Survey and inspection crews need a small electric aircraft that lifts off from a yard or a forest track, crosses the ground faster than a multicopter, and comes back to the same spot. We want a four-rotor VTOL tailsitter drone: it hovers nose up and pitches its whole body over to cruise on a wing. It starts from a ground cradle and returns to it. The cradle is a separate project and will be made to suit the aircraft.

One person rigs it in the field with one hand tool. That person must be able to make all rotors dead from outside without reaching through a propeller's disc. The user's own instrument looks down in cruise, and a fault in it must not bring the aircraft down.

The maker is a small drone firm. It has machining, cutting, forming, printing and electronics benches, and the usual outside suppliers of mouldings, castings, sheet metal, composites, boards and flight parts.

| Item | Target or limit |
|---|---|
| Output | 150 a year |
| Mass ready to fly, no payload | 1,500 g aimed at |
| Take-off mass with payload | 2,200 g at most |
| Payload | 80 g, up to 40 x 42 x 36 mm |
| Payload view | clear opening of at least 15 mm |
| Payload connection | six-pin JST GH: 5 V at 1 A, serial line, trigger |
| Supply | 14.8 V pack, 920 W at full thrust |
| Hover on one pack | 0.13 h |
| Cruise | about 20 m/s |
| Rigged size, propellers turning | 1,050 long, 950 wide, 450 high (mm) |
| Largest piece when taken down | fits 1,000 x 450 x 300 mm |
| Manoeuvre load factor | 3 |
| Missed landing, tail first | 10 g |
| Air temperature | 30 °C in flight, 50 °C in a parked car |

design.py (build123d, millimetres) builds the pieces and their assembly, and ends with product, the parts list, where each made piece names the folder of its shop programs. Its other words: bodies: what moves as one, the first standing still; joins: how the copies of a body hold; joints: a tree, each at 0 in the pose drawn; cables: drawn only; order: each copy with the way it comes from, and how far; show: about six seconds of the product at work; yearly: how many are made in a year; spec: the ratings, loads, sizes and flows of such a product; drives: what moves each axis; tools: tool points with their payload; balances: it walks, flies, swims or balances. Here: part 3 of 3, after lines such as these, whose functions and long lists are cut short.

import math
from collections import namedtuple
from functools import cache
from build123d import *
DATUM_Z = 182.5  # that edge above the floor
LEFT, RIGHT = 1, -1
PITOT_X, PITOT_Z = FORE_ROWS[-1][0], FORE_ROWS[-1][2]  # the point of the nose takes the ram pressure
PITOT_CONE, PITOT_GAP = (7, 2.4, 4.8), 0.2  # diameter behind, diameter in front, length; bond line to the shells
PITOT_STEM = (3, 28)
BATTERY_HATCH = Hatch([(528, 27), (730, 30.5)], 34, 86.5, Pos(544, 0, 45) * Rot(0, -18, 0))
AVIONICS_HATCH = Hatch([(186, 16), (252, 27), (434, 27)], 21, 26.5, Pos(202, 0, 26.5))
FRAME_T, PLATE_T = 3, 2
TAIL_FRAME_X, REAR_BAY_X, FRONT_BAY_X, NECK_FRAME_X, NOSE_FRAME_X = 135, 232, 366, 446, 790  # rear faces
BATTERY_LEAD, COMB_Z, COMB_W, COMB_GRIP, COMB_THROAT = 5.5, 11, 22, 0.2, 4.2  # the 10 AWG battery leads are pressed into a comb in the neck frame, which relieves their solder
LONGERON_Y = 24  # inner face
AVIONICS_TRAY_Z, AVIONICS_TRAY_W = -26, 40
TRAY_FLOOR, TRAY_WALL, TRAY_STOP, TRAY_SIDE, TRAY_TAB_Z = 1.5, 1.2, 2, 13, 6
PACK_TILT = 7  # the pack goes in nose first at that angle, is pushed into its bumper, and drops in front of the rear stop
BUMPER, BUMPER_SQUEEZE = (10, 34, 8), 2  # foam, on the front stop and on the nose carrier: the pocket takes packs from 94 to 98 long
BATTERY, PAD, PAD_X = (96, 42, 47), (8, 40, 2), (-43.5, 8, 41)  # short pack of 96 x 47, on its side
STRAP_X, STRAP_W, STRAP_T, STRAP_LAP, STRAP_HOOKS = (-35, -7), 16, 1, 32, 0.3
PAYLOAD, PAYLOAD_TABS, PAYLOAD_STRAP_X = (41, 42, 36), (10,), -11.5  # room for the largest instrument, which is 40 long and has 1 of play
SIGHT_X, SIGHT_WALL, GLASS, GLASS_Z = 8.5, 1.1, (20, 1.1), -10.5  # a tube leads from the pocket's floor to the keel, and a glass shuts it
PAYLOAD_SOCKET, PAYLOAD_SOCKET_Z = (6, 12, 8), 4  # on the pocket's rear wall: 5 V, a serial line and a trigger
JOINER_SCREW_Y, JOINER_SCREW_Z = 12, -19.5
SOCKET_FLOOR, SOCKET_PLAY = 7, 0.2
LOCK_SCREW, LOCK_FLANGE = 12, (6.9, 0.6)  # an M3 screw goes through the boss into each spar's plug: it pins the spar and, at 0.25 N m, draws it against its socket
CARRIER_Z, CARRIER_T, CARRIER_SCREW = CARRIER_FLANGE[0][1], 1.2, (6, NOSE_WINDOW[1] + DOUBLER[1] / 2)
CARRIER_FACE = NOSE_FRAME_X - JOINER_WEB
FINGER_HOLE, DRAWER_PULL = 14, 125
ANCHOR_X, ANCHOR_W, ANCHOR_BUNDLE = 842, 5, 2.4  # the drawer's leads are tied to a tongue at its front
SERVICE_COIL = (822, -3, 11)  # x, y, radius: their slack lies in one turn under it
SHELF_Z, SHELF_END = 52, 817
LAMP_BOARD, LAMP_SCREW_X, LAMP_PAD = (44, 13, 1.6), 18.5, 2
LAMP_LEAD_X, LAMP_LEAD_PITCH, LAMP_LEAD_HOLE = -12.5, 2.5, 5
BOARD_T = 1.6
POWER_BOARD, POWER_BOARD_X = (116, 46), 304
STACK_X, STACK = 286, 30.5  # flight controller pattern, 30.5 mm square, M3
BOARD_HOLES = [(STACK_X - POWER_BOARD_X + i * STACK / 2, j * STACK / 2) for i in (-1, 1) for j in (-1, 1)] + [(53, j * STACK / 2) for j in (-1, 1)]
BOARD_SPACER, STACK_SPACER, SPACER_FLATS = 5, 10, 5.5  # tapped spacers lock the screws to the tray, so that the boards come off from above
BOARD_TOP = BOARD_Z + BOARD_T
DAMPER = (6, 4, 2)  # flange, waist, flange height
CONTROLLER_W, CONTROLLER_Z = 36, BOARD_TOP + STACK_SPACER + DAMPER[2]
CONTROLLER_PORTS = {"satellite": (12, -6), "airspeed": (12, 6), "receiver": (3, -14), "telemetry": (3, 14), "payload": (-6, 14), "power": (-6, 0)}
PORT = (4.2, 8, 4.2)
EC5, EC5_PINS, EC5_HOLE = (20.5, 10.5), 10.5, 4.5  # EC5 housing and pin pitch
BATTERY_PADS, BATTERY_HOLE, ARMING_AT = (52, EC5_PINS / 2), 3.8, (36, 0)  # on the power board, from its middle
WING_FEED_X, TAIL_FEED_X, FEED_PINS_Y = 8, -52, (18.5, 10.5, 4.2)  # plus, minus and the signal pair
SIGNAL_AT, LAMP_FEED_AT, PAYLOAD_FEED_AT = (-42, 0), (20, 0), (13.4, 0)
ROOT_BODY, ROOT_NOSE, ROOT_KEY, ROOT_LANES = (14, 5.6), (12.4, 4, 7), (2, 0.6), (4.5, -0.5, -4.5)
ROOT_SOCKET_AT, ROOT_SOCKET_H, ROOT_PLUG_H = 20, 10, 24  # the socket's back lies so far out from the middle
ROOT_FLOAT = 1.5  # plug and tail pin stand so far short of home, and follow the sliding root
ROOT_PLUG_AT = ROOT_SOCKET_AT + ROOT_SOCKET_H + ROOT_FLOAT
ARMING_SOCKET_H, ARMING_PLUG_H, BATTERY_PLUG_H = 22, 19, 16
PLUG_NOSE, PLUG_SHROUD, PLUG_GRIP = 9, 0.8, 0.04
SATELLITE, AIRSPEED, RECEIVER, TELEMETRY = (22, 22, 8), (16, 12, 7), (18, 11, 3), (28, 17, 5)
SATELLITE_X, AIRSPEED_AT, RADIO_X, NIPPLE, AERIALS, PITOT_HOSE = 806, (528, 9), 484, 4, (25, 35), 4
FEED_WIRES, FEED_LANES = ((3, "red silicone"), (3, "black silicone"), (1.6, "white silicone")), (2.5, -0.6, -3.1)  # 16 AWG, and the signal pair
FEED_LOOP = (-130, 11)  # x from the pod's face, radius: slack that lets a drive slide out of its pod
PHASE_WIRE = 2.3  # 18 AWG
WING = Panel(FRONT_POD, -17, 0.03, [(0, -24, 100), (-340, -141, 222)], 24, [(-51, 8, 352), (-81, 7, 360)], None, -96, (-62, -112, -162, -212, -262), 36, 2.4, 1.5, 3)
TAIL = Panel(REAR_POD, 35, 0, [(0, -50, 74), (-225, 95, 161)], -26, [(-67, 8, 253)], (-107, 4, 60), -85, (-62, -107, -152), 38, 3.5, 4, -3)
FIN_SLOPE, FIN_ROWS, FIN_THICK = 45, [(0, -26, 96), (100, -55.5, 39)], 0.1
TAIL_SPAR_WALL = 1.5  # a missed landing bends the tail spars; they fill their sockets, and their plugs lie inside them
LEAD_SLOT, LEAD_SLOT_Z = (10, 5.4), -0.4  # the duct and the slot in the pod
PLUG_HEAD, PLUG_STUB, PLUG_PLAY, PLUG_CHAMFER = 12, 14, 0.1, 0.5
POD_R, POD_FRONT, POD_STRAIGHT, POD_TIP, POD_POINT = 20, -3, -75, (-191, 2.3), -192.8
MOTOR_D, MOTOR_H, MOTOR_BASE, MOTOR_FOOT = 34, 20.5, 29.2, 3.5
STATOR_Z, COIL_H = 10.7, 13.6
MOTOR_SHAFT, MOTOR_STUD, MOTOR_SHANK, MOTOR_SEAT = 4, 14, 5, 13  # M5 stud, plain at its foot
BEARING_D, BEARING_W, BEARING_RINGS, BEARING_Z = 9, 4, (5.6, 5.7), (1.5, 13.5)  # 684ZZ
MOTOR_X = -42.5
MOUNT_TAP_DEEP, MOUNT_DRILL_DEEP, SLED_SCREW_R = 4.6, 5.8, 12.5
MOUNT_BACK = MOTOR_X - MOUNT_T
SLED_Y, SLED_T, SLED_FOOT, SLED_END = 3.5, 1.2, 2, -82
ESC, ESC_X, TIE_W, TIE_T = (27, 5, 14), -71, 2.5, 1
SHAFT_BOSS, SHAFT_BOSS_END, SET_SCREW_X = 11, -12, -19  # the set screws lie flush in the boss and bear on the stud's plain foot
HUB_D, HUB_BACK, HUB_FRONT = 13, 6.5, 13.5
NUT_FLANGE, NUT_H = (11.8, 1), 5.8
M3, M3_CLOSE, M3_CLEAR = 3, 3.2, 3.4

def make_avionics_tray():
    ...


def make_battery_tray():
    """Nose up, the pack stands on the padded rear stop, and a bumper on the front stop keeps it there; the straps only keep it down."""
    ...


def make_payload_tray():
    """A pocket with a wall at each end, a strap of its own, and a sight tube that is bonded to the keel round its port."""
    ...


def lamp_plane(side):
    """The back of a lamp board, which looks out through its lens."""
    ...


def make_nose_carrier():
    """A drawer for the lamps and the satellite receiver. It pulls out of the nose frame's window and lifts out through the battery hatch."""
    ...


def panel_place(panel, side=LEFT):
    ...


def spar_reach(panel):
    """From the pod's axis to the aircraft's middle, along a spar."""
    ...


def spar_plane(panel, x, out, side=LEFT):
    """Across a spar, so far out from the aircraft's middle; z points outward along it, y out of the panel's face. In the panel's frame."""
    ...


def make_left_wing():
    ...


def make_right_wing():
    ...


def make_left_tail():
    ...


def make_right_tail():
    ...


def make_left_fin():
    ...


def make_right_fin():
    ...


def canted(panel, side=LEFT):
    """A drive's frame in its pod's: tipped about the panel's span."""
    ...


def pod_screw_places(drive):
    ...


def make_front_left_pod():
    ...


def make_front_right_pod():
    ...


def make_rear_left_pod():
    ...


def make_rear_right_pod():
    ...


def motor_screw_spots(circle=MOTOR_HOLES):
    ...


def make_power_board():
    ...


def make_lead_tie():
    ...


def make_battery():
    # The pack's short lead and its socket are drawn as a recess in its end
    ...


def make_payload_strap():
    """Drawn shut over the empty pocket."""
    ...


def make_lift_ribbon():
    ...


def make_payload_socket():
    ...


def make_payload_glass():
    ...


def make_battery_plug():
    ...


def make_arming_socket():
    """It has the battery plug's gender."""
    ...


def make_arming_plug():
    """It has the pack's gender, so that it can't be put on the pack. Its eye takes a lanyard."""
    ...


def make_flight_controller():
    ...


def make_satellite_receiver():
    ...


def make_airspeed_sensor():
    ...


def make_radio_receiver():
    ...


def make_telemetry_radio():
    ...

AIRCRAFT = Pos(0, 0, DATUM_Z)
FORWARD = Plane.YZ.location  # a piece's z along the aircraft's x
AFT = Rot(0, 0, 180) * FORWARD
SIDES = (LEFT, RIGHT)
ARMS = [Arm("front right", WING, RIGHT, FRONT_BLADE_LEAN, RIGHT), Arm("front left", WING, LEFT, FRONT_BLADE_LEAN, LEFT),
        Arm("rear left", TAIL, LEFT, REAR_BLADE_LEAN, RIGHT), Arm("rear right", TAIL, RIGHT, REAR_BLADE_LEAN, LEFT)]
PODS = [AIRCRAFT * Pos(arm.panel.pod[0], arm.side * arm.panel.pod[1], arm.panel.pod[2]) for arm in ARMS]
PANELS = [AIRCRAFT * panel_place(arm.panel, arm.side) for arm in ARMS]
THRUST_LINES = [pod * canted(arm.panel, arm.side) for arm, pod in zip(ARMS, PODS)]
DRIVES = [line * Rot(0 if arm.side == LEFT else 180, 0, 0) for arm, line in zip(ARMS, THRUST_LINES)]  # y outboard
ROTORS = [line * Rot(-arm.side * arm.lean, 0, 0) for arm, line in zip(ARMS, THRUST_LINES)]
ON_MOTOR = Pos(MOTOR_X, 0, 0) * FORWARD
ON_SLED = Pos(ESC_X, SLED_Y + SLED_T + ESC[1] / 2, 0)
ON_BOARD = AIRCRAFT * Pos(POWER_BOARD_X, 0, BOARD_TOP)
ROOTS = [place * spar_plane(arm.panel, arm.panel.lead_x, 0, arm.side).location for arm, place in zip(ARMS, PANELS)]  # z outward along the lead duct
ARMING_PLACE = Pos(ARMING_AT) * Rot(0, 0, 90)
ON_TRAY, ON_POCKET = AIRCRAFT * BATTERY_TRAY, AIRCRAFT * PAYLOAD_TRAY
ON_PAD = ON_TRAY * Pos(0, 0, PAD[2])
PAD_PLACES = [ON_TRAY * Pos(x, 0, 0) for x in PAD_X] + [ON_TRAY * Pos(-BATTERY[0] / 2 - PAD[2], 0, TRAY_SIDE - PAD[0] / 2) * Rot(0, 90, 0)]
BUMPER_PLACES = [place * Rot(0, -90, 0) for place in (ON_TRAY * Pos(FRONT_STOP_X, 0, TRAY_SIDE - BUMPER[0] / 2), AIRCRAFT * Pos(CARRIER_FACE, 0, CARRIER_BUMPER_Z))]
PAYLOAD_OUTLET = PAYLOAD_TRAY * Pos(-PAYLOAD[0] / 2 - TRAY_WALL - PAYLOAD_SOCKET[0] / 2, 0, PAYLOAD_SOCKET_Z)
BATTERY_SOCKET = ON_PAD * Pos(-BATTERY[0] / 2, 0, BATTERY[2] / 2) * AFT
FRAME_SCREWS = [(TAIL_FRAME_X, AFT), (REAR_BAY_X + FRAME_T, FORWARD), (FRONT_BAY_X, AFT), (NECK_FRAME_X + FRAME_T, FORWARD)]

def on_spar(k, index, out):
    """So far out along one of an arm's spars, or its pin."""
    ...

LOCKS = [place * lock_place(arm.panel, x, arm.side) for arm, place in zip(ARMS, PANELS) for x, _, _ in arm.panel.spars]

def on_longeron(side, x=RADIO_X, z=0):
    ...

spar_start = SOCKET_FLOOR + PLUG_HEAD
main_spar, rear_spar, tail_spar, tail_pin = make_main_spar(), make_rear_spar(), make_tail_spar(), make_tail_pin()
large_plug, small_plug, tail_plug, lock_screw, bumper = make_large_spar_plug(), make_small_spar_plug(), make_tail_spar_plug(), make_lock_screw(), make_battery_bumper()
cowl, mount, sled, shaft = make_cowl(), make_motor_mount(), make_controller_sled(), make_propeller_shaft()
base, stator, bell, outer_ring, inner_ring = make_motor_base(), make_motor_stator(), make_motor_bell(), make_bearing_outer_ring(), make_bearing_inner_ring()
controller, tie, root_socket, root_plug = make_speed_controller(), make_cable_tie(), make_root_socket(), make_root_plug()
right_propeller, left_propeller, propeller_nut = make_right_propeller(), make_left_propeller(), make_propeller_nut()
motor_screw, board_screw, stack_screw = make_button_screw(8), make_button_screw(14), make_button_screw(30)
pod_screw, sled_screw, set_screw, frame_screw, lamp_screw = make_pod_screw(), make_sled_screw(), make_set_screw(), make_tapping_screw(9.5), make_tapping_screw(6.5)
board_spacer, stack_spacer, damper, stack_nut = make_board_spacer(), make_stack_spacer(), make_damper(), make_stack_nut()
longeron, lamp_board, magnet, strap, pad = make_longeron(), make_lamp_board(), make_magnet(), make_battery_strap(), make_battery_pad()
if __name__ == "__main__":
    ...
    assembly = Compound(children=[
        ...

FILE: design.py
        *[AIRCRAFT * Pos(x, side * JOINER_SCREW_Y, JOINER_SCREW_Z) * way * frame_screw for x, way in FRAME_SCREWS for side in SIDES],  # Frame screw
        *[AIRCRAFT * Pos(CARRIER_FACE, side * CARRIER_SCREW[0], CARRIER_SCREW[1]) * AFT * frame_screw for side in SIDES],  # Frame screw
        AIRCRAFT * make_nose_carrier(),  # Nose carrier-1
        AIRCRAFT * Pos(ANCHOR_X, 0, CARRIER_Z + (CARRIER_T + ANCHOR_BUNDLE) / 2) * Rot(0, -90, 0) * make_lead_tie(),  # Lead tie-1
        *[AIRCRAFT * lamp_plane(side).location * lamp_board for side in SIDES],  # Lamp board
        *[AIRCRAFT * lamp_plane(side).location * Pos(x, 0, LAMP_BOARD[2]) * lamp_screw for side in SIDES for x in (-LAMP_SCREW_X, LAMP_SCREW_X)],  # Lamp screw
        AIRCRAFT * Pos(SATELLITE_X, 0, SHELF_Z) * make_satellite_receiver(),  # Satellite receiver-1
        on_longeron(LEFT, *AIRSPEED_AT) * make_airspeed_sensor(),  # Airspeed sensor-1
        on_longeron(RIGHT) * make_radio_receiver(),  # Radio receiver-1
        on_longeron(LEFT) * make_telemetry_radio(),  # Telemetry radio-1
        ON_TRAY * make_battery_tray(),  # Battery tray-1
        *[place * pad for place in PAD_PLACES],  # Battery pad
        *[place * bumper for place in BUMPER_PLACES],  # Battery bumper
        ON_PAD * make_battery(),  # Battery-1
        ON_PAD * Pos(sum(STRAP_X) / 2, 0, BATTERY[2] / 2) * FORWARD * make_lift_ribbon(),  # Lift ribbon-1
        *[ON_TRAY * Pos(x, 0, (BATTERY[2] + PAD[2] - TRAY_FLOOR) / 2) * FORWARD * strap for x in STRAP_X],  # Battery strap
        ON_POCKET * make_payload_tray(),  # Payload tray-1
        ON_POCKET * Pos(PAYLOAD_STRAP_X, 0, -TRAY_FLOOR / 2) * FORWARD * make_payload_strap(),  # Payload strap-1
        ON_POCKET * Pos(SIGHT_X, 0, GLASS_Z) * make_payload_glass(),  # Payload glass-1
        AIRCRAFT * PAYLOAD_OUTLET * make_payload_socket(),  # Payload socket-1
        BATTERY_SOCKET * make_battery_plug(),  # Battery plug-1
        AIRCRAFT * Pos(POWER_BOARD_X, 0, AVIONICS_TRAY_Z) * make_avionics_tray(),  # Avionics tray-1
        *[AIRCRAFT * Pos(POWER_BOARD_X + x, y, AVIONICS_TRAY_Z) * Rot(180, 0, 0) * stack_screw for x, y in BOARD_HOLES[:4]],  # Stack screw
        *[AIRCRAFT * Pos(POWER_BOARD_X + x, y, AVIONICS_TRAY_Z) * Rot(180, 0, 0) * board_screw for x, y in BOARD_HOLES[4:]],  # Board screw
        *[ON_BOARD * Pos(x, y, -BOARD_T - BOARD_SPACER) * board_spacer for x, y in BOARD_HOLES],  # Board spacer
        ON_BOARD * Pos(0, 0, -BOARD_T) * make_power_board(),  # Power board-1
        *[ON_BOARD * Pos(x, y) * stack_spacer for x, y in BOARD_HOLES[:4]],  # Stack spacer
        *[ON_BOARD * Pos(x, y, STACK_SPACER) * damper for x, y in BOARD_HOLES[:4]],  # Damper
        AIRCRAFT * Pos(STACK_X, 0, CONTROLLER_Z) * make_flight_controller(),  # Flight controller-1
        *[ON_BOARD * Pos(x, y, STACK_SPACER + 2 * DAMPER[2] + BOARD_T) * stack_nut for x, y in BOARD_HOLES[:4]],  # Stack nut
        *[ON_BOARD * Pos(x, y) * stack_nut for x, y in BOARD_HOLES[4:]],  # Stack nut
        ON_BOARD * ARMING_PLACE * make_arming_socket(),  # Arming socket-1
        ON_BOARD * ARMING_PLACE * Pos(0, 0, ARMING_SOCKET_H - PLUG_NOSE) * make_arming_plug(),  # Arming plug-1
        *[root * Pos(0, 0, ROOT_SOCKET_AT) * root_socket for root in ROOTS],  # Root socket
        *[root * Pos(0, 0, ROOT_PLUG_AT) * root_plug for root in ROOTS],  # Root plug
        PANELS[0] * make_right_wing(),  # Right wing-1
        PANELS[1] * make_left_wing(),  # Left wing-1
        PANELS[2] * make_left_tail(),  # Left tail-1
        PANELS[3] * make_right_tail(),  # Right tail-1
        *[on_spar(k, 0, spar_start) * main_spar for k in (0, 1)],  # Main spar
        *[on_spar(k, 1, spar_start) * rear_spar for k in (0, 1)],  # Rear spar
        *[on_spar(k, 0, SOCKET_FLOOR) * tail_spar for k in (2, 3)],  # Tail spar
        *[on_spar(k, 1, SOCKET_FLOOR + ROOT_FLOAT) * tail_pin for k in (2, 3)],  # Tail pin
        *[on_spar(k, 0, SOCKET_FLOOR) * large_plug for k in (0, 1)],  # Large spar plug
        *[on_spar(k, 1, SOCKET_FLOOR) * small_plug for k in (0, 1)],  # Small spar plug
        *[on_spar(k, 0, SOCKET_FLOOR) * tail_plug for k in (2, 3)],  # Tail spar plug
        *[place * lock_screw for place in LOCKS],  # Lock screw
        PODS[0] * make_front_right_pod(),  # Front right pod-1
        PODS[1] * make_front_left_pod(),  # Front left pod-1
        PODS[2] * make_rear_left_pod(),  # Rear left pod-1
        PODS[3] * make_rear_right_pod(),  # Rear right pod-1
        PODS[0] * Rot(-FIN_SLOPE, 0, 0) * make_right_fin(),  # Right fin-1
        PODS[1] * Rot(FIN_SLOPE, 0, 0) * make_left_fin(),  # Left fin-1
        *[pod * cowl for pod in PODS],  # Cowl
        *[drive * Pos(MOUNT_BACK, 0, 0) * FORWARD * mount for drive in DRIVES],  # Motor mount
        *[place * pod_screw for line in THRUST_LINES for place in pod_screw_places(line)],  # Pod screw
        *[drive * Pos(MOUNT_BACK, y, z) * AFT * motor_screw for drive in DRIVES for y, z in motor_screw_spots()],  # Motor screw
        *[drive * sled for drive in DRIVES],  # Controller sled
        *[drive * Pos(MOUNT_BACK - SLED_FOOT, 0, z) * AFT * sled_screw for drive in DRIVES for z in (SLED_SCREW_R, -SLED_SCREW_R)],  # Sled screw
        *[drive * ON_SLED * controller for drive in DRIVES],  # Speed controller
        *[drive * ON_SLED * Pos(0, -SLED_T / 2, 0) * FORWARD * tie for drive in DRIVES],  # Cable tie
        *[drive * ON_MOTOR * base for drive in DRIVES],  # Motor base
        *[drive * ON_MOTOR * stator for drive in DRIVES],  # Motor stator
        *[drive * ON_MOTOR * Pos(0, 0, z) * outer_ring for drive in DRIVES for z in BEARING_Z],  # Bearing outer ring
        *[drive * ON_MOTOR * Pos(0, 0, z) * inner_ring for drive in DRIVES for z in BEARING_Z],  # Bearing inner ring
        *[rotor * ON_MOTOR * bell for rotor in ROTORS],  # Motor bell
        *[rotor * FORWARD * shaft for rotor in ROTORS],  # Propeller shaft
        *[rotor * Rot(turn, 0, 0) * Pos(SET_SCREW_X, 0, SHAFT_BOSS / 2) * set_screw for rotor in ROTORS for turn in (0, 180)],  # Set screw
        *[rotor * right_propeller for arm, rotor in zip(ARMS, ROTORS) if arm.hand == RIGHT],  # Right propeller
        *[rotor * left_propeller for arm, rotor in zip(ARMS, ROTORS) if arm.hand == LEFT],  # Left propeller
        *[rotor * Pos(HUB_FRONT, 0, 0) * FORWARD * propeller_nut for rotor in ROTORS],  # Propeller nut
    ])


# ================================================================ harness
# From each root socket to the board, for plus, minus and the signal pair: points, and the slopes in y and z there
WING_BAY_RUN = [[((363, 23, 10), (-0.1, -0.1)), ((323, 20, 0), (-0.1, -0.3))], [((365, 22, 7), (-0.3, 0.1)), ((333, 15, 0), (-0.2, -0.1)), ((323, 13, -2), (-0.2, -0.1))],
                [((363, 24, 3), (-0.3, 0.1)), ((342, 16, -1), (-0.4, -0.2)), ((321, 8, -5), (-0.4, -0.2))]]
TAIL_BAY_RUN = [[((221, 15, 21), (0.2, -0.2)), ((244, 17, 0), (0.1, -1))], [((196, 9, 15), (-0.1, -0.2)), ((208, 9, 11), (0, -0.3)), ((237, 10, 1), (0, -0.4))],
                [((196, 9, 11), (-0.1, 0.1)), ((207, 8, 8), (-0.1, -0.3)), ((236, 5, -3), (-0.1, -0.5))]]


def in_frame(frame, point, way):
    start = (frame * Pos(point)).position
    return start, ((frame * Pos(Vector(point) + Vector(way))).position - start).normalized()


def lead(d, finish, *stations, frame=AIRCRAFT):
    """A cable through stations (point, direction) of a frame."""
    return {"d": d, "finish": finish, "through": [["airframe", *in_frame(frame, point, way)] for point, way in stations]}


def sided(side, stations):
    return [((x, side * y, z), (u, side * v, w)) for (x, y, z), (u, v, w) in stations]


def root_feed(arm):
    """Plus, minus and the signal pair, soldered between the root socket and the power board. They stay in the fuselage."""
    panel, ahead = arm.panel, 1 if arm.panel is WING else -1
    x = POWER_BOARD_X + (WING_FEED_X if panel is WING else TAIL_FEED_X)
    top = Plane(panel_place(panel) * spar_plane(panel, panel.lead_x, ROOT_SOCKET_AT + ROOT_SOCKET_H / 2).location * Pos(0, ROOT_BODY[1] / 2))
    bays = WING_BAY_RUN if panel is WING else TAIL_BAY_RUN
    cables = []
    for (d, finish), y, lane, bay in zip(FEED_WIRES, FEED_PINS_Y, ROOT_LANES, bays):
        stations = [(tuple(top.origin - top.x_dir * lane), tuple(top.y_dir)), *[(point, (-ahead, *way)) for point, way in bay], ((x, y, BOARD_TOP + 4), (0, 0, -1)), ((x, y, BOARD_TOP), (0, 0, -1))]
        cables.append(lead(d, finish, *sided(arm.side, stations)))
    return cables


def pod_feed(arm):
    """The same three from the root plug through the panel's duct, round a loop in the pod's tail, to the speed controller."""
    panel, (loop_x, loop_r), pod = arm.panel, FEED_LOOP, Vector(arm.panel.pod)
    duct = lambda out, z: Plane(panel_place(panel) * (spar_plane(panel, panel.lead_x, out).location * Pos(0, z)))
    slot = [duct(ROOT_PLUG_AT + ROOT_PLUG_H, 0), duct(spar_reach(panel) / 2, LEAD_SLOT_Z), duct(spar_reach(panel) - POD_R, LEAD_SLOT_Z)]
    turn, drive = Pos(pod) * Rot(panel.slope, 0, 0), Pos(pod) * canted(panel)
    cables = []
    for (d, finish), lane in zip(FEED_WIRES, FEED_LANES):
        loop = [((panel.lead_x - 21, -lane, -8), (-1, 0, -0.4)), ((loop_x, -lane, -loop_r), (-1, 0, 0)), ((loop_x - loop_r, -lane, 0), (0, 0, 1)), ((loop_x, -lane, loop_r), (1, 0, 0))]
        stations = [(tuple(plane.origin + plane.x_dir * lane), tuple(plane.z_dir)) for plane in slot]
        stations += [in_frame(turn, point, way) for point, way in loop]
        stations += [in_frame(drive, (ESC_X - ESC[0] / 2, ON_SLED.position.Y, -1.6 * lane * math.copysign(1, panel.slope)), (1, 0, 0))]
        cables.append(lead(d, finish, *sided(arm.side, stations)))
    return cables

def phase_leads(drive):
    start = MOTOR_X + STATOR_Z - COIL_H / 2
    return [lead(PHASE_WIRE, "black silicone", ((start, 11.8, z), (-1, 0, 0)), ((MOUNT_BACK + 2, 11.8, z), (-1, 0, 0)), ((ESC_X + ESC[0] / 2, 8.4, 1.5 * z), (-1, 0, 0)), frame=drive) for z in (-2.4, 0, 2.4)]


def battery_lead(side, finish):
    """From the plug down under the payload's pocket, round its sight tube, up into the comb, and over the wing joiner to the power board."""
    start = (AIRCRAFT.inverse() * BATTERY_SOCKET * Pos(-EC5_PINS / 2, 0, BATTERY_PLUG_H)).position
    x, y = POWER_BOARD_X + BATTERY_PADS[0], BATTERY_PADS[1]
    run = [((616, 14.2, 10.2), (-1, 0, -0.22)), ((595, 14.2, 6), (-1, 0, -0.22)), ((560, 9, -2.5), (-1, -0.15, -0.2)), ((515, y, -4), (-1, 0, 0.1)), ((NECK_FRAME_X + FRAME_T, y, COMB_Z), (-1, 0, 0)),
           ((x + 26, y, COMB_Z), (-1, 0, 0)), ((x, y, COMB_Z - 22), (0, 0, -1)), ((x, y, BOARD_TOP), (0, 0, -1))]
    return lead(BATTERY_LEAD, finish, *sided(side, [(tuple(start), (-1, 0, 0)), *run]))


def alongside(stations, left, above):
    """A lane beside a run."""
    planes = [Plane(point, x_dir=Vector(0, 0, 1).cross(Vector(way)), z_dir=way) for point, way in stations]
    return [(tuple(plane.from_local_coords((left, above))), tuple(plane.z_dir)) for plane in planes]


def service_loop():
    """From the drawer's tie round one turn to the nose frame's window: 160 long, where the drawer needs 130 to come out."""
    x, y, r = SERVICE_COIL
    top = CARRIER_Z + CARRIER_T + ANCHOR_BUNDLE / 2
    return [((ANCHOR_X - 9, 0, top), (1, 0, 0)), ((ANCHOR_X + 4, 0, top), (1, 0, 0)), ((ANCHOR_X + 12, -5, top - 6), (0, -0.9, -1)), ((ANCHOR_X + 4, -11, top - 12), (-1, -0.1, 0)),
            ((x, y - r, 27), (-1, 0, 0.05)), ((x - r, y, 27), (0, 1, 0)), ((x, y + r, 26), (1, 0, -0.1)), ((x + r, y, 24), (0, -1, -0.15)), ((x, y - r, 21), (-1, 0, -0.25))]


def keel_run():
    """On the left, from the nose frame under both trays, outboard of the battery leads and of the arming plug's well."""
    return [((NOSE_FRAME_X, 10, 11), (-1, 0.05, -0.1)), ((740, 12, 9.5), (-1, 0, 0)), ((660, 16, 11.5), (-1, 0.1, 0)), ((616, 19.2, 11.8), (-1, 0, -0.12)), ((595, 19.2, 8.2), (-1, 0, -0.22)),
            ((560, 16.5, -0.5), (-1, -0.1, -0.2)), ((515, 13, -6), (-1, 0, 0)), ((NECK_FRAME_X, 14.8, 12.5), (-1, 0.02, 0.15)), ((375, 18.5, 15.5), (-1, 0, 0))]


def into_port(name, y):
    x, port_y = CONTROLLER_PORTS[name]
    top = CONTROLLER_Z + BOARD_T + PORT[2]
    return [((STACK_X + x + 16, y, 15.5), (-1, -0.1, 0)), ((STACK_X + x, abs(port_y), top), (0, 0, -1))]


def lamp_lead(side, core, finish):
    """One core of a twin lead: 1 is plus, -1 minus. All four run beside the satellite receiver's lead, on the right."""
    plane = lamp_plane(side)
    start, inward = plane.from_local_coords((LAMP_LEAD_X, core * LAMP_LEAD_PITCH / 2)), -plane.z_dir
    x, y, lane = POWER_BOARD_X + LAMP_FEED_AT[0], side * (1 - core / 2), (side * 1.7, core / 2)
    run = [*service_loop(), *sided(RIGHT, keel_run())[:-1]]
    down = alongside([((375, -17, 12.5), (-1, 0, 0)), ((334, -16, 9), (-1, 0.1, -0.15)), ((x, -6, 5), (-0.1, 1, -0.6))], side / 2, core / 2)
    return lead(1, finish, (start, inward), (start + inward * 4, inward), *alongside(run, *lane), *down, ((x, y, -4), (0, 0, -1)), ((x, y, BOARD_TOP), (0, 0, -1)))


def payload_leads():
    """5 V from the power board, and serial line and trigger from the flight controller."""
    x, back = POWER_BOARD_X + PAYLOAD_FEED_AT[0], lambda y: in_frame(PAYLOAD_OUTLET, (-PAYLOAD_SOCKET[0] / 2, y, PAYLOAD_SOCKET[2] / 4), (-1, 0, 0))
    run = [((500, 10.5, 9), (-1, 0.05, 0)), ((NECK_FRAME_X, 12.4, 10), (-1, 0.03, 0.05)), ((410, 11, 13), (-1, 0, 0)), ((372, 16, 12), (-1, 0.1, -0.05))]
    return [lead(2, "red silicone", back(-3), *run, ((334, 15.5, 7), (-1, -0.2, -0.15)), ((x, 0, -5), (0, 0, -1)), ((x, 0, BOARD_TOP), (0, 0, -1))),
            lead(2, "grey silicone", back(3), *alongside(run, 0, 2.2), ((330, 16, 12.5), (-1, 0, 0)), ((310, 17.5, 11.5), (-1, 0, 0)), *into_port("payload", 16)[1:])]


def radio_lead(side, size, port):
    start = (RADIO_X - size[0] / 2, LONGERON_Y - size[2] / 2, 0)
    return lead(2, "grey silicone", *sided(side, [(start, (-1, 0, 0)), ((NECK_FRAME_X, 18.2, 8), (-1, -0.1, 0.2)), ((380, 21.5, 15.5), (-1, 0, 0)), *into_port(port, 21.5)]))


def harness():
    link_x, port_x = POWER_BOARD_X + SIGNAL_AT[0], STACK_X + CONTROLLER_PORTS["power"][0]
    (sensor_x, sensor_z), sensor_y = AIRSPEED_AT, LONGERON_Y - AIRSPEED[2] / 2
    port_z = CONTROLLER_Z + BOARD_T + PORT[2]
    return [
        battery_lead(LEFT, "red silicone"), battery_lead(RIGHT, "black silicone"),
        *[cable for arm in ARMS for cable in (*root_feed(arm), *pod_feed(arm))],
        *[cable for drive in DRIVES for cable in phase_leads(drive)],
        lead(2.4, "black silicone", ((link_x, 0, BOARD_TOP), (0, 0, 1)), ((link_x, 0, port_z), (0, 0, 1)), (((link_x + port_x) / 2, 0, port_z + (port_x - link_x) / 2), (1, 0, 0)), ((port_x, 0, port_z), (0, 0, -1))),
        lead(2.4, "black silicone", ((SATELLITE_X + SATELLITE[0] / 2, 0, SHELF_Z + 2), (1, 0, 0)), ((825, 0, 46), (0, 0, -1)), *service_loop(), *sided(RIGHT, [*keel_run(), *into_port("satellite", 18.5)])),
        lead(2, "grey silicone", ((sensor_x - AIRSPEED[0] / 2, sensor_y, sensor_z), (-1, 0, 0)), ((495, 14.5, 12), (-1, 0, 0)), *keel_run()[-2:], *into_port("airspeed", 18.5)),
        lead(PITOT_HOSE, "clear silicone", ((PITOT_X + PITOT_GAP - PITOT_STEM[1], 0, PITOT_Z), (-1, 0, 0)), ((825, 6, 17), (-1, 0.15, -0.2)), *keel_run()[:5],
             ((572, 19.5, 3.6), (-1, 0, -0.05)), ((sensor_x + AIRSPEED[0] / 2 + NIPPLE, sensor_y, sensor_z), (-1, 0, 0))),
        *[lamp_lead(side, core, finish) for side in SIDES for core, finish in ((1, "red silicone"), (-1, "black silicone"))],
        radio_lead(RIGHT, RECEIVER, "receiver"), radio_lead(LEFT, TELEMETRY, "telemetry"), *payload_leads(),
    ]


# ================================================================ product
def copies(name, first, count=1):
    return [f"{name}-{n}" for n in range(first, first + count)]


def of_arm(name, k, count=1):
    return copies(name, k * count + 1, count)


def made(name, material, finish, **more):
    return {name: {"folder": name.lower().replace(" ", "_"), "material": material, "finish": finish, **more}}


def bought(name, title, material, finish, grams, **more):
    return {name: {"bought": title, "material": material, "finish": finish, "grams": grams, **more}}


def thread(male, d, pitch, start, end):
    return {"male": male, "d": d, "pitch": pitch, "from": start, "to": end}


def put(what, way=None, travel=30, **more):
    step = {"put": what if isinstance(what, list) else [what], **more}
    return step if way is None else {**step, "from": way, "travel": travel}


def group(name, steps, way=None, travel=30, **more):
    return [{"group": name, "steps": steps}, put("@" + name, way, travel, **more)]


def way_of(place, sign=1):
    return Plane(place).z_dir * sign


def thrust_way(k, sign=1):
    return Plane(THRUST_LINES[k]).x_dir * sign


PANEL_NAMES = ["Right wing-1", "Left wing-1", "Left tail-1", "Right tail-1"]
POD_NAMES = [f"{arm.name.capitalize()} pod-1" for arm in ARMS]
FIN_NAMES = ["Right fin-1", "Left fin-1"]
PROPELLER_NAMES = ["Right propeller-1", "Left propeller-1", "Right propeller-2", "Left propeller-2"]
SPAR_NAMES = [[(f"Main spar-{k + 1}", f"Large spar plug-{k + 1}"), (f"Rear spar-{k + 1}", f"Small spar plug-{k + 1}")] for k in (0, 1)]
SPAR_NAMES += [[(f"Tail spar-{k - 1}", f"Tail spar plug-{k - 1}")] for k in (2, 3)]
LOCK_NAMES = [copies("Lock screw", 1, 2), copies("Lock screw", 3, 2), copies("Lock screw", 5), copies("Lock screw", 6)]
JOINER_NAMES = ["Wing joiner-1", "Tail joiner-1"]
STRIP_NAMES = ["Tail seam strip-1", "Left seam strip-1", "Right seam strip-1", "Nose seam strip-1"]
FRAME_NAMES = ["Tail frame-1", "Rear bay frame-1", "Front bay frame-1", "Neck frame-1", "Nose frame-1"]
AHEAD, BEHIND, ABOVE, BELOW = [1, 0, 0], [-1, 0, 0], [0, 0, 1], [0, 0, -1]


def arm_joins(k):
    joins = [[POD_NAMES[k], PANEL_NAMES[k], "glue"], [f"Cowl-{k + 1}", POD_NAMES[k], "snap"],
             [f"Cable tie-{k + 1}", f"Speed controller-{k + 1}", "tie"], [f"Cable tie-{k + 1}", f"Controller sled-{k + 1}", "tie"],
             [f"Speed controller-{k + 1}", f"Controller sled-{k + 1}", "glue"],  # foam tape
             [f"Root socket-{k + 1}", JOINER_NAMES[k // 2], "glue"], [f"Root plug-{k + 1}", PANEL_NAMES[k], "glue"],
             [f"Root plug-{k + 1}", f"Root socket-{k + 1}", "press"]]  # held by its sprung contacts
    for spar, plug_name in SPAR_NAMES[k]:
        joins += [[spar, PANEL_NAMES[k], "glue"], [spar, POD_NAMES[k], "glue"], [plug_name, spar, "glue"]]  # spar and panel in the tip sleeve only
    return joins + [[FIN_NAMES[k], POD_NAMES[k], "glue"] if k < 2 else [f"Tail pin-{k - 1}", PANEL_NAMES[k], "glue"]]


def arm_steps(k):
    """An arm is built on a bench fixture, which holds the panel's incidence, clocks the spar plugs and places the root plug. The spars go in dry from the root, and meet their glue in the tip sleeves.
    A cord draws the drive's leads through the duct, and the root plug is soldered on. The finished arm slides into its joiner, and comes off again when its lock screws are out."""
    arm, n, out, ahead, behind = ARMS[k], k + 1, way_of(on_spar(k, 0, 0)), thrust_way(k), thrust_way(k, -1)
    motor = [f"Motor base-{n}", f"Motor stator-{n}", f"Motor bell-{n}", *of_arm("Bearing outer ring", k, 2), *of_arm("Bearing inner ring", k, 2)]
    drive = [put(f"Motor mount-{n}"), put(motor, ahead), put(of_arm("Motor screw", k, 4), behind, 12),
             put(f"Controller sled-{n}", behind, 12), put(of_arm("Sled screw", k, 2), behind, 45),
             put(f"Speed controller-{n}", Plane(DRIVES[k]).y_dir, 25), put(f"Cable tie-{n}", in_place="tied"), put(f"Propeller shaft-{n}", ahead, 20),
             *[put(name, way_of(ROTORS[k], sign), 15) for name, sign in zip(of_arm("Set screw", k, 2), (1, -1))]]
    steps = [put(PANEL_NAMES[k]), *[step for spar, plug_name in SPAR_NAMES[k] for step in group(spar.lower(), [put(spar), put(plug_name, -out, 20)], -out, spar_reach(arm.panel))]]
    steps += [put(POD_NAMES[k], out, 40)]
    if arm.panel.pin:
        steps += [put(f"Tail pin-{k - 1}", -out, 70)]
    else:
        steps += [put(FIN_NAMES[k], Plane(PODS[k] * Rot(arm.side * FIN_SLOPE, 0, 0)).y_dir * arm.side, 20)]
    steps += group(f"{arm.name} drive", drive, ahead, 100)
    steps += [put(name, way_of(place), 12) for name, place in zip(of_arm("Pod screw", k, 4), pod_screw_places(THRUST_LINES[k]))]
    steps += [put(f"Cowl-{n}", AHEAD, 40), put(f"Root plug-{n}", -out, 30)]
    return [*group(f"{arm.name} arm", steps, out, 70), put(LOCK_NAMES[k], way_of(PANELS[k]), 50)]


def chassis_steps():
    """The frames carry the seam strips. The whole skeleton drops into the lower shell, and the strips' sloping laps centre both shells on it."""
    board = [put("Power board-1"), put("Arming socket-1", ABOVE, 15)]
    stack = [put("Avionics tray-1"), put([*copies("Stack screw", 1, 4), *copies("Board screw", 1, 2)], BELOW, 35), put(copies("Board spacer", 1, 6), ABOVE, 35),
             *group("power board", board, ABOVE, 35), put(copies("Stack spacer", 1, 4), ABOVE), put(["Flight controller-1", *copies("Damper", 1, 4)], ABOVE), put(copies("Stack nut", 1, 6), ABOVE)]
    tail = [put("Tail joiner-1"), put("Tail frame-1", BEHIND), put(copies("Frame screw", 1, 2), BEHIND), put("Rear bay frame-1", AHEAD), put(copies("Frame screw", 3, 2), AHEAD)]
    bed = [put("Battery tray-1"), put(copies("Battery pad", 1, 3), ABOVE), put("Battery pad-4", AHEAD, 20), put("Battery bumper-1", BEHIND, 20), put(copies("Battery strap", 1, 2), in_place="threaded")]
    pocket = [put("Payload tray-1"), put("Payload glass-1", way_of(ON_POCKET)), put("Payload socket-1", BEHIND), put("Payload strap-1", in_place="threaded")]
    cradle = [put("Longeron-1"), *group("battery bed", bed, [0, -1, 0]), *group("payload pocket", pocket, [0, -1, 0]), put(["Telemetry radio-1", "Airspeed sensor-1"], [0, -1, 0]),
              *group("right longeron", [put("Longeron-2"), put("Radio receiver-1", [0, 1, 0])], [0, -1, 0])]
    nose = [put("Nose frame-1"), put("Nose frame doubler-1", AHEAD)]
    return [put("Wing joiner-1"), put("Front bay frame-1", BEHIND), put(copies("Frame screw", 5, 2), BEHIND), put("Neck frame-1", AHEAD), put(copies("Frame screw", 7, 2), AHEAD),
            *group("avionics", stack, BEHIND), *group("tail block", tail, BEHIND), *group("battery cradle", cradle, AHEAD), *group("nose block", nose, AHEAD),
            *[put(f"Root socket-{k + 1}", way_of(PANELS[k]), 15) for k in range(4)],
            *[put(strip, way, travel) for strip, way, travel in zip(STRIP_NAMES, (BEHIND, [0, 1, 0], [0, -1, 0], AHEAD), (180, 20, 20, 200))]]


def drawer_steps():
    steps = [put("Nose carrier-1"), put("Satellite receiver-1", ABOVE), put("Battery bumper-2", BEHIND)]
    for k, side in enumerate(SIDES):
        steps += [put(f"Lamp board-{k + 1}", [0, side, 0]), put(of_arm("Lamp screw", k, 2), [0, side, 0])]
    return [*group("nose drawer", [*steps, put("Lead tie-1", in_place="tied")], path=[[-DRAWER_PULL, 0, 0], [0, 0, 70]]), put(copies("Frame screw", 9, 2), BEHIND, 15)]


def battery_steps():
    """The pack slides in nose first, and its tail drops in front of the stop; then the straps are shut over it."""
    tilt = {"at": (ON_TRAY * Pos(BATTERY[0] / 2, 0, TRAY_SIDE - BUMPER[0] / 2)).position, "axis": [0, 1, 0], "angle": PACK_TILT}
    slide = Vector(-59, 0, 0).rotate(Axis.Y, PACK_TILT)
    return [*group("pack", [put("Battery-1"), put("Lift ribbon-1", in_place="tied")], turn=tilt, path=[slide, [0, 0, 70]]),
            put("Battery plug-1", path=[way_of(BATTERY_SOCKET) * 2 * PLUG_NOSE, [0, 0, 70]])]


def hatch_steps(name, hatch, first_magnet):
    """The tongue goes in first, then the rear end swings down onto the magnets."""
    hinge = {"at": [hatch.outline[-1][0], 0, DATUM_Z + hatch.top_z], "axis": [0, 1, 0], "angle": 8}
    return group(name.lower(), [put(f"{name}-1"), put(copies("Magnet", first_magnet, 2), BELOW, 10)], turn=hinge, path=[[-9, 0, 0.5], [0, 0, 40]])


def upper_steps():
    steps = [put("Upper shell-1"), put("Left lens-1", path=[[0, -4, 0], [0, 0, -40]]), put("Right lens-1", path=[[0, 4, 0], [0, 0, -40]])]
    for name, first in (("Battery coaming", 1), ("Avionics coaming", 5)):
        steps += group(name.lower(), [put(f"{name}-1"), put(copies("Magnet", first, 2), ABOVE, 20)], BELOW, 90)
    return steps


def rotor_turns(front, rear):
    return {f"{arm.name} rotor": -arm.hand * 360 * (front if arm.panel is WING else rear) for arm in ARMS}


MOTOR = "brushless outrunner motor 2806.5, 1300 KV, 38 A, shaft 5 with a plain foot, with two 684ZZ ball bearings"
FLIGHT_CONTROLLER = "flight controller 30.5 mm, 5 V 0.4 A, conformally coated, with gyroscopes, accelerometers, barometer and four silicone dampers"
PROPELLER = "propeller 6.5 x 4.5 inch, two blades, {}, balanced, bore 5, hub 13 x 7"
SPACER = "hexagon spacer M3 x {}, tapped through, 5.5 across flats, aluminium"
LIGHT_GREY, DARK_GREY, WHITE, BLACK, NYLON = "#b8b6b2 paint", "#3c3c3e paint", "#e9eaec paint", "#1b1a1a paint", "#d8d6d0 plastic"
ROTOR_TORQUE, ROTOR_PEAK = 0.11, 0.18  # at 15.5 A, full speed, and at the controller's limit of 25 A
ROTOR_RPM, ROTOR_THRUST = 17000, 9  # newtons at full speed; it hovers at 12,000 rpm
WING_LIFT, PACK_LANDING = 27, 37  # newtons on one panel at a load factor of 3, and on the pack's stop in a landing of 10 g

product = {
    "name": "Four-rotor VTOL tailsitter drone",
    "yearly": 150,
    "pieces": {
        **made("Upper shell", "ABS", LIGHT_GREY), **made("Lower shell", "ABS", DARK_GREY),
        **made("Battery hatch", "PA12", LIGHT_GREY), **made("Avionics hatch", "PA12", LIGHT_GREY),
        **made("Left lens", "resin", "#ff4614 plastic"), **made("Right lens", "resin", "#ff4614 plastic"),
        **made("Left vent", "PA12", LIGHT_GREY), **made("Right vent", "PA12", LIGHT_GREY),
        **made("Left wing", "PA12", WHITE), **made("Right wing", "PA12", WHITE),
        **made("Left tail", "PA12", "#d4d3d1 paint"), **made("Right tail", "PA12", "#d4d3d1 paint"),
        **made("Left fin", "PA12", "#a5a3a0 paint"), **made("Right fin", "PA12", "#a5a3a0 paint"),
        **{name: entry for pod in POD_NAMES for name, entry in made(pod[:-2], "PA12", BLACK).items()}, **made("Cowl", "PA12", BLACK),
        **{name: entry for inner in (*[strip[:-2] for strip in STRIP_NAMES], "Battery coaming", "Avionics coaming", "Wing joiner", "Tail joiner", "Nose carrier", "Controller sled",
                                     "Battery tray", "Payload tray")
           for name, entry in made(inner, "PA12", NYLON).items()},
        **{name: entry for flat in (*[frame[:-2] for frame in FRAME_NAMES], "Nose frame doubler", "Longeron", "Avionics tray") for name, entry in made(flat, "plywood", "plywood").items()},
        **made("Battery pad", "rubber NR", "black rubber"), **made("Battery bumper", "foam", "black foam"), **made("Well cap", "silicone", "#b8b6b2 rubber"),
        **made("Pitot tip", "aluminium 6061-T6", "anodised aluminium"),
        **{name: entry for size, (_, d, _) in zip(("Large", "Small"), WING.spars)
           for name, entry in made(f"{size} spar plug", "aluminium 6061-T6", "anodised aluminium", threads=[thread(False, M3, 0.5, [0, d / 2, PLUG_HEAD / 2], [0, -d / 2, PLUG_HEAD / 2])]).items()},
        **made("Tail spar plug", "aluminium 6061-T6", "anodised aluminium",
               threads=[thread(False, M3, 0.5, [0, TAIL.spars[0][1] / 2 - TAIL_SPAR_WALL, PLUG_HEAD / 2], [0, TAIL_SPAR_WALL - TAIL.spars[0][1] / 2, PLUG_HEAD / 2])]),
        **made("Motor mount", "aluminium 6061-T6", "anodised aluminium"),
        **made("Propeller shaft", "aluminium 7075-T6", "black anodised"),
        **made("Power board", "FR4", "green plastic"), **made("Lamp board", "FR4", "white plastic"),
        **bought("Right propeller", PROPELLER.format("clockwise"), "PA6-GF30", "#2a2a2a plastic", 5.5),
        **bought("Left propeller", PROPELLER.format("anticlockwise"), "PA6-GF30", "#2a2a2a plastic", 5.5),
        **bought("Propeller nut", "low propeller lock nut M5, nylon insert, serrated flange 11.8", "aluminium 7075", "black anodised", 0.7, threads=[thread(False, 5, 0.8, [0, 0, 0], [0, 0, NUT_H])]),
        **bought("Motor base", MOTOR, "aluminium 7075", "black anodised", 5, threads=[thread(False, 3, 0.5, [x, y, 0], [x, y, MOTOR_FOOT]) for x, y in motor_screw_spots()]),
        **bought("Motor stator", MOTOR, "copper on silicon steel", "copper", 19.7),
        **bought("Motor bell", MOTOR, "aluminium and steel", "black anodised", 20.3, threads=[thread(True, 5, 0.8, [0, 0, MOTOR_H + MOTOR_SHANK], [0, 0, MOTOR_H + MOTOR_STUD])]),
        **bought("Bearing outer ring", MOTOR, "bearing steel", "steel", 0.7), **bought("Bearing inner ring", MOTOR, "bearing steel", "steel", 0.3),
        **bought("Speed controller", "sensorless three-phase speed controller 40 A, 14.8 V, DShot, with current limit and active brake", "FR4 in shrink sleeve", "blue plastic", 7),
        **bought("Cable tie", "cable tie 2.5 x 100, nylon, 80 N", "pa66", "natural white nylon", 0.3, flexible=True),
        **bought("Lead tie", "short cable tie 2.5 x 60, nylon, 80 N", "pa66", "natural white nylon", 0.2),
        **bought("Battery", "short lithium polymer battery pack 4S 14.8 V 4000 mAh 35 C, with EC5 socket, balance port, protection and thermistor", "lithium polymer", "#27406e plastic", 380),
        **bought("Battery strap", "hook-and-loop strap 16 x 220", "webbing", "black fabric", 2, flexible=True),
        **bought("Payload strap", "hook-and-loop strap 16 x 200", "webbing", "black fabric", 2, flexible=True),
        **bought("Lift ribbon", "polyester pull strap 10 wide, with a sewn loop", "webbing", "red fabric", 0.6, flexible=True),
        **bought("Battery plug", "EC5 plug, keyed, 120 A", "PA6", "blue plastic", 6),
        **bought("Arming socket", "EC5 board connector with pins, keyed, 120 A", "PA6", "blue plastic", 6),
        **bought("Arming plug", "EC5 arming shunt with socket contacts and an eye, 120 A", "PA6", "red plastic", 8),
        **bought("Root socket", "XT30(2+2) socket, right-angle, keyed, two 30 A contacts and two for signals", "PA6", "black plastic", 1.6),
        **bought("Root plug", "XT30(2+2) plug with cable hood, keyed, two 30 A contacts and two for signals", "PA6", "black plastic", 2),
        **bought("Payload socket", "JST GH six-pin latching socket in a housing, 1 A", "PA6", "white plastic", 0.8),
        **bought("Payload glass", "coated optical window 20 x 1.1", "glass", "clear", 0.9),
        **bought("Lock screw", "flanged button head socket screw M3 x 12 to ISO 7380-2, with a nylon locking patch", "steel", "blackened steel", 0.9,
                 threads=[thread(True, M3, 0.5, [0, 0, 0], [0, 0, -LOCK_SCREW])]),
        **bought("Flight controller", FLIGHT_CONTROLLER, "FR4", "blue plastic", 9), **bought("Damper", FLIGHT_CONTROLLER, "silicone", "red rubber", 0.1),
        **bought("Satellite receiver", "satellite receiver with compass, 5 V 50 mA", "FR4 and ceramic", "#c9b8a0 plastic", 8),
        **bought("Airspeed sensor", "differential pressure airspeed sensor, 5 V 5 mA", "FR4", "black plastic", 3),
        **bought("Radio receiver", "radio control receiver 2.4 GHz with aerial, 5 V 0.1 A", "FR4 in shrink sleeve", "black plastic", 1.5),
        **bought("Telemetry radio", "telemetry radio 868 MHz with aerial, 5 V 0.2 A", "FR4 in shrink sleeve", "black plastic", 6),
        **bought("Main spar", "carbon fibre tube 8 x 6, ground to 7.95, cut to 352", "carbon fibre", "black plastic", 12),
        **bought("Rear spar", "carbon fibre tube 7 x 5, ground to 6.95, cut to 360", "carbon fibre", "black plastic", 10.5),
        **bought("Tail spar", "carbon fibre tube 8 x 5, ground to 7.95, cut to 253, drilled 3.4 across at one end", "carbon fibre", "black plastic", 12),
        **bought("Tail pin", "carbon fibre rod 4, ground to 3.95, cut to 60", "carbon fibre", "black plastic", 1.2),
        **bought("Board spacer", SPACER.format(BOARD_SPACER), "aluminium", "aluminium", 0.26, threads=[thread(False, 3, 0.5, [0, 0, 0], [0, 0, BOARD_SPACER])]),
        **bought("Stack spacer", SPACER.format(STACK_SPACER), "aluminium", "aluminium", 0.52, threads=[thread(False, 3, 0.5, [0, 0, 0], [0, 0, STACK_SPACER])]),
        "Magnet": {"bought": "MAGNET 6x3"},
        # Each machine screw without a lock nut, each spacer and each propeller shaft is set with medium threadlocker, which is not drawn
        "Frame screw": {"bought": "TAPPING 2.2x9.5"}, "Lamp screw": {"bought": "TAPPING 2.2x6.5"},
        "Stack screw": {"bought": "ISO7380 M3x30"}, "Board screw": {"bought": "ISO7380 M3x14"}, "Stack nut": {"bought": "ISO10511 M3"},
        "Motor screw": {"bought": "ISO7380 M3x8"}, "Sled screw": {"bought": "ISO4762 M2x6"},
        "Pod screw": {"bought": "ISO10642 M2x6", "finish": "blackened steel"}, "Set screw": {"bought": "ISO4026 M3x3"},
    },
    "bodies": {
        "airframe": ["Lower shell-1"],
        **{f"{arm.name} rotor": [f"Motor bell-{k + 1}", *of_arm("Bearing inner ring", k, 2), f"Propeller shaft-{k + 1}", *of_arm("Set screw", k, 2), PROPELLER_NAMES[k], f"Propeller nut-{k + 1}"]
           for k, arm in enumerate(ARMS)},
    },
    "joins": [
        *[[strip, shell, "glue"] for strip in STRIP_NAMES for shell in ("Lower shell-1", "Upper shell-1")],
        *[[frame, shell, "glue"] for frame in FRAME_NAMES for shell in ("Lower shell-1", "Upper shell-1")],
        *[[STRIP_NAMES[strip], FRAME_NAMES[frame], "glue"] for strip, frame in ((0, 0), (0, 1), (1, 2), (1, 3), (2, 2), (2, 3), (3, 4))],
        *[[f"{side} vent-1", name, "glue"] for side in ("Left", "Right") for name in ("Lower shell-1", "Rear bay frame-1")],
        *[[name, frame, "glue"] for name, frames in (("Tail joiner-1", FRAME_NAMES[:2]), ("Wing joiner-1", FRAME_NAMES[2:4])) for frame in frames],
        *[[name, "Upper shell-1", "glue"] for name in ("Left lens-1", "Right lens-1", "Battery coaming-1", "Avionics coaming-1")],
        *[[magnet_name, name, "glue"] for k, name in enumerate(("Battery coaming-1", "Battery hatch-1", "Avionics coaming-1", "Avionics hatch-1")) for magnet_name in of_arm("Magnet", k, 2)],
        *[[f"Magnet-{n}", f"Magnet-{n + 2}", "magnet"] for n in (1, 2, 5, 6)],
        *[[longeron_name, name, "glue"] for longeron_name in copies("Longeron", 1, 2) for name in ("Neck frame-1", "Nose frame-1", "Battery tray-1", "Payload tray-1")],
        *[["Avionics tray-1", name, "glue"] for name in ("Rear bay frame-1", "Front bay frame-1")],
        ["Pitot tip-1", "Nose seam strip-1", "glue"], ["Nose frame doubler-1", "Nose frame-1", "glue"], *[[name, "Battery tray-1", "glue"] for name in copies("Battery pad", 1, 4)],
        ["Satellite receiver-1", "Nose carrier-1", "glue"], ["Airspeed sensor-1", "Longeron-1", "glue"],  # foam tape, which peels off
        ["Telemetry radio-1", "Longeron-1", "glue"], ["Radio receiver-1", "Longeron-2", "glue"],  # the same
        *[[strap_name, name, "tie"] for strap_name in copies("Battery strap", 1, 2) for name in ("Battery-1", "Battery tray-1")],  # closed by hook and loop
        ["Payload strap-1", "Payload tray-1", "tie"], ["Lift ribbon-1", "Battery-1", "tie"],
        ["Battery bumper-1", "Battery tray-1", "glue"], ["Battery bumper-2", "Nose carrier-1", "glue"], ["Lead tie-1", "Nose carrier-1", "tie"],
        *[[name, "Payload tray-1", "glue"] for name in ("Payload glass-1", "Payload socket-1", "Lower shell-1")],
        ["Arming socket-1", "Power board-1", "solder"], ["Well cap-1", "Avionics hatch-1", "snap"],
        ["Battery plug-1", "Battery-1", "press"], ["Arming plug-1", "Arming socket-1", "press"],  # held by their sprung contacts, and pulled by hand
        *[join for k in range(4) for join in arm_joins(k)],
    ],
    # Front right and rear left turn clockwise from behind, the other two against it. There are no control surfaces: four speeds set thrust, roll, pitch and yaw.
    # The cant adds 18 mm of arm in front and 12 behind to the 12 to 20 that a propeller's torque is worth in roll.
    "joints": [{"name": f"{arm.name} rotor", "type": "hinge", "on": "airframe", "moves": f"{arm.name} rotor", "at": (THRUST_LINES[k] * ON_MOTOR).position, "axis": thrust_way(k)} for k, arm in enumerate(ARMS)],
    "drives": [{"joint": f"{arm.name} rotor", "by": [f"Motor stator-{k + 1}", f"Motor bell-{k + 1}"], "rated": ROTOR_TORQUE, "peak": ROTOR_PEAK, "speed": ROTOR_RPM * 6, "brake": False} for k, arm in enumerate(ARMS)],
    "tools": [{"on": "Payload tray-1", "at": (ON_POCKET * Pos(0, 0, PAYLOAD[2] / 2)).position, "payload_kg": 0.08}],  # a camera or other instrument, strapped over the sight tube and plugged in behind
    "balances": True,
    # Battery rail: 4S pack (140 A), 14.8 V, 26 A in hover, 62 A at full thrust, 100 A with all four drives at their limit; EC5 plug (120 A) and 10 AWG pair to the 115 A fuse on the power board.
    # Drive rail: the battery rail behind the arming plug (120 A) and the current shunts. Pulling the plug, from outside, cuts all four drives; the radio has a motor cut too.
    # Each motor: three 18 AWG phase leads from its 40 A speed controller, which brakes it and senses its position from the windings; no encoder.
    # Each speed controller, 25 A at most: a 30 A fuse of its own, a 16 AWG pair (35 A) and a twisted signal pair, through its arm's root plug (30 A); outputs 1 to 4 of the flight controller.
    # Both halves of a root plug are bonded in, so rigging pulls on no lead and can swap none. A loop in each pod lets its drive out, and one in the nose lets the drawer out.
    # 5 V rail, 3 A: step-down converter on the power board, with a 2 A fuse of its own ahead of the main fuse. An eight-core lead takes it to the flight controller,
    # with the voltage and current readings and the four motor signals; a twin lead takes it to each lamp board (40 mA), and another, from a converter of its own, to the payload socket (1 A).
    # Flight controller: satellite receiver and compass (six cores), airspeed sensor, radio receiver, telemetry radio and payload socket (four cores each).
    "cables": harness(),  # a lead of several cores is drawn as one, without its small plugs, and the pitot hose as a cable
    "order": [
        put("Lower shell-1"), put(["Left vent-1", "Right vent-1"], ABOVE, 60), *group("chassis", chassis_steps(), ABOVE, 100), put("Pitot tip-1", AHEAD, 35),
        *group("upper shell", upper_steps(), ABOVE, 100), *drawer_steps(),
        *[step for k in range(4) for step in arm_steps(k)],
        *[put(name, thrust_way(k)) for k in range(4) for name in (PROPELLER_NAMES[k], f"Propeller nut-{k + 1}")], *battery_steps(),
        *hatch_steps("Battery hatch", BATTERY_HATCH, 3), *hatch_steps("Avionics hatch", AVIONICS_HATCH, 7), put("Arming plug-1", ABOVE, 45), put("Well cap-1", ABOVE, 15),
    ],
    "show": [
        {"light": True, "seconds": 0.5},
        {"move": rotor_turns(1, 1), "seconds": 1.5},
        {"move": rotor_turns(7, 7), "seconds": 2, "steady": True},
        {"move": rotor_turns(12, 14), "seconds": 2, "steady": True},  # the upper pair runs faster and pitches it over into cruise
    ],
    "spec": {
        "grams": 1500, "volts": 14.8, "watts": 920, "run_hours": 0.13,
        "loads": [*[{"on": f"Propeller shaft-{k + 1}", "newtons": ROTOR_THRUST, "way": thrust_way(k)} for k in range(4)],
                  *[{"on": name, "newtons": WING_LIFT, "way": ABOVE} for name in PANEL_NAMES[:2]],
                  {"on": "Battery tray-1", "newtons": PACK_LANDING, "way": BEHIND, "at": PAD_PLACES[-1].position}],
    },
}
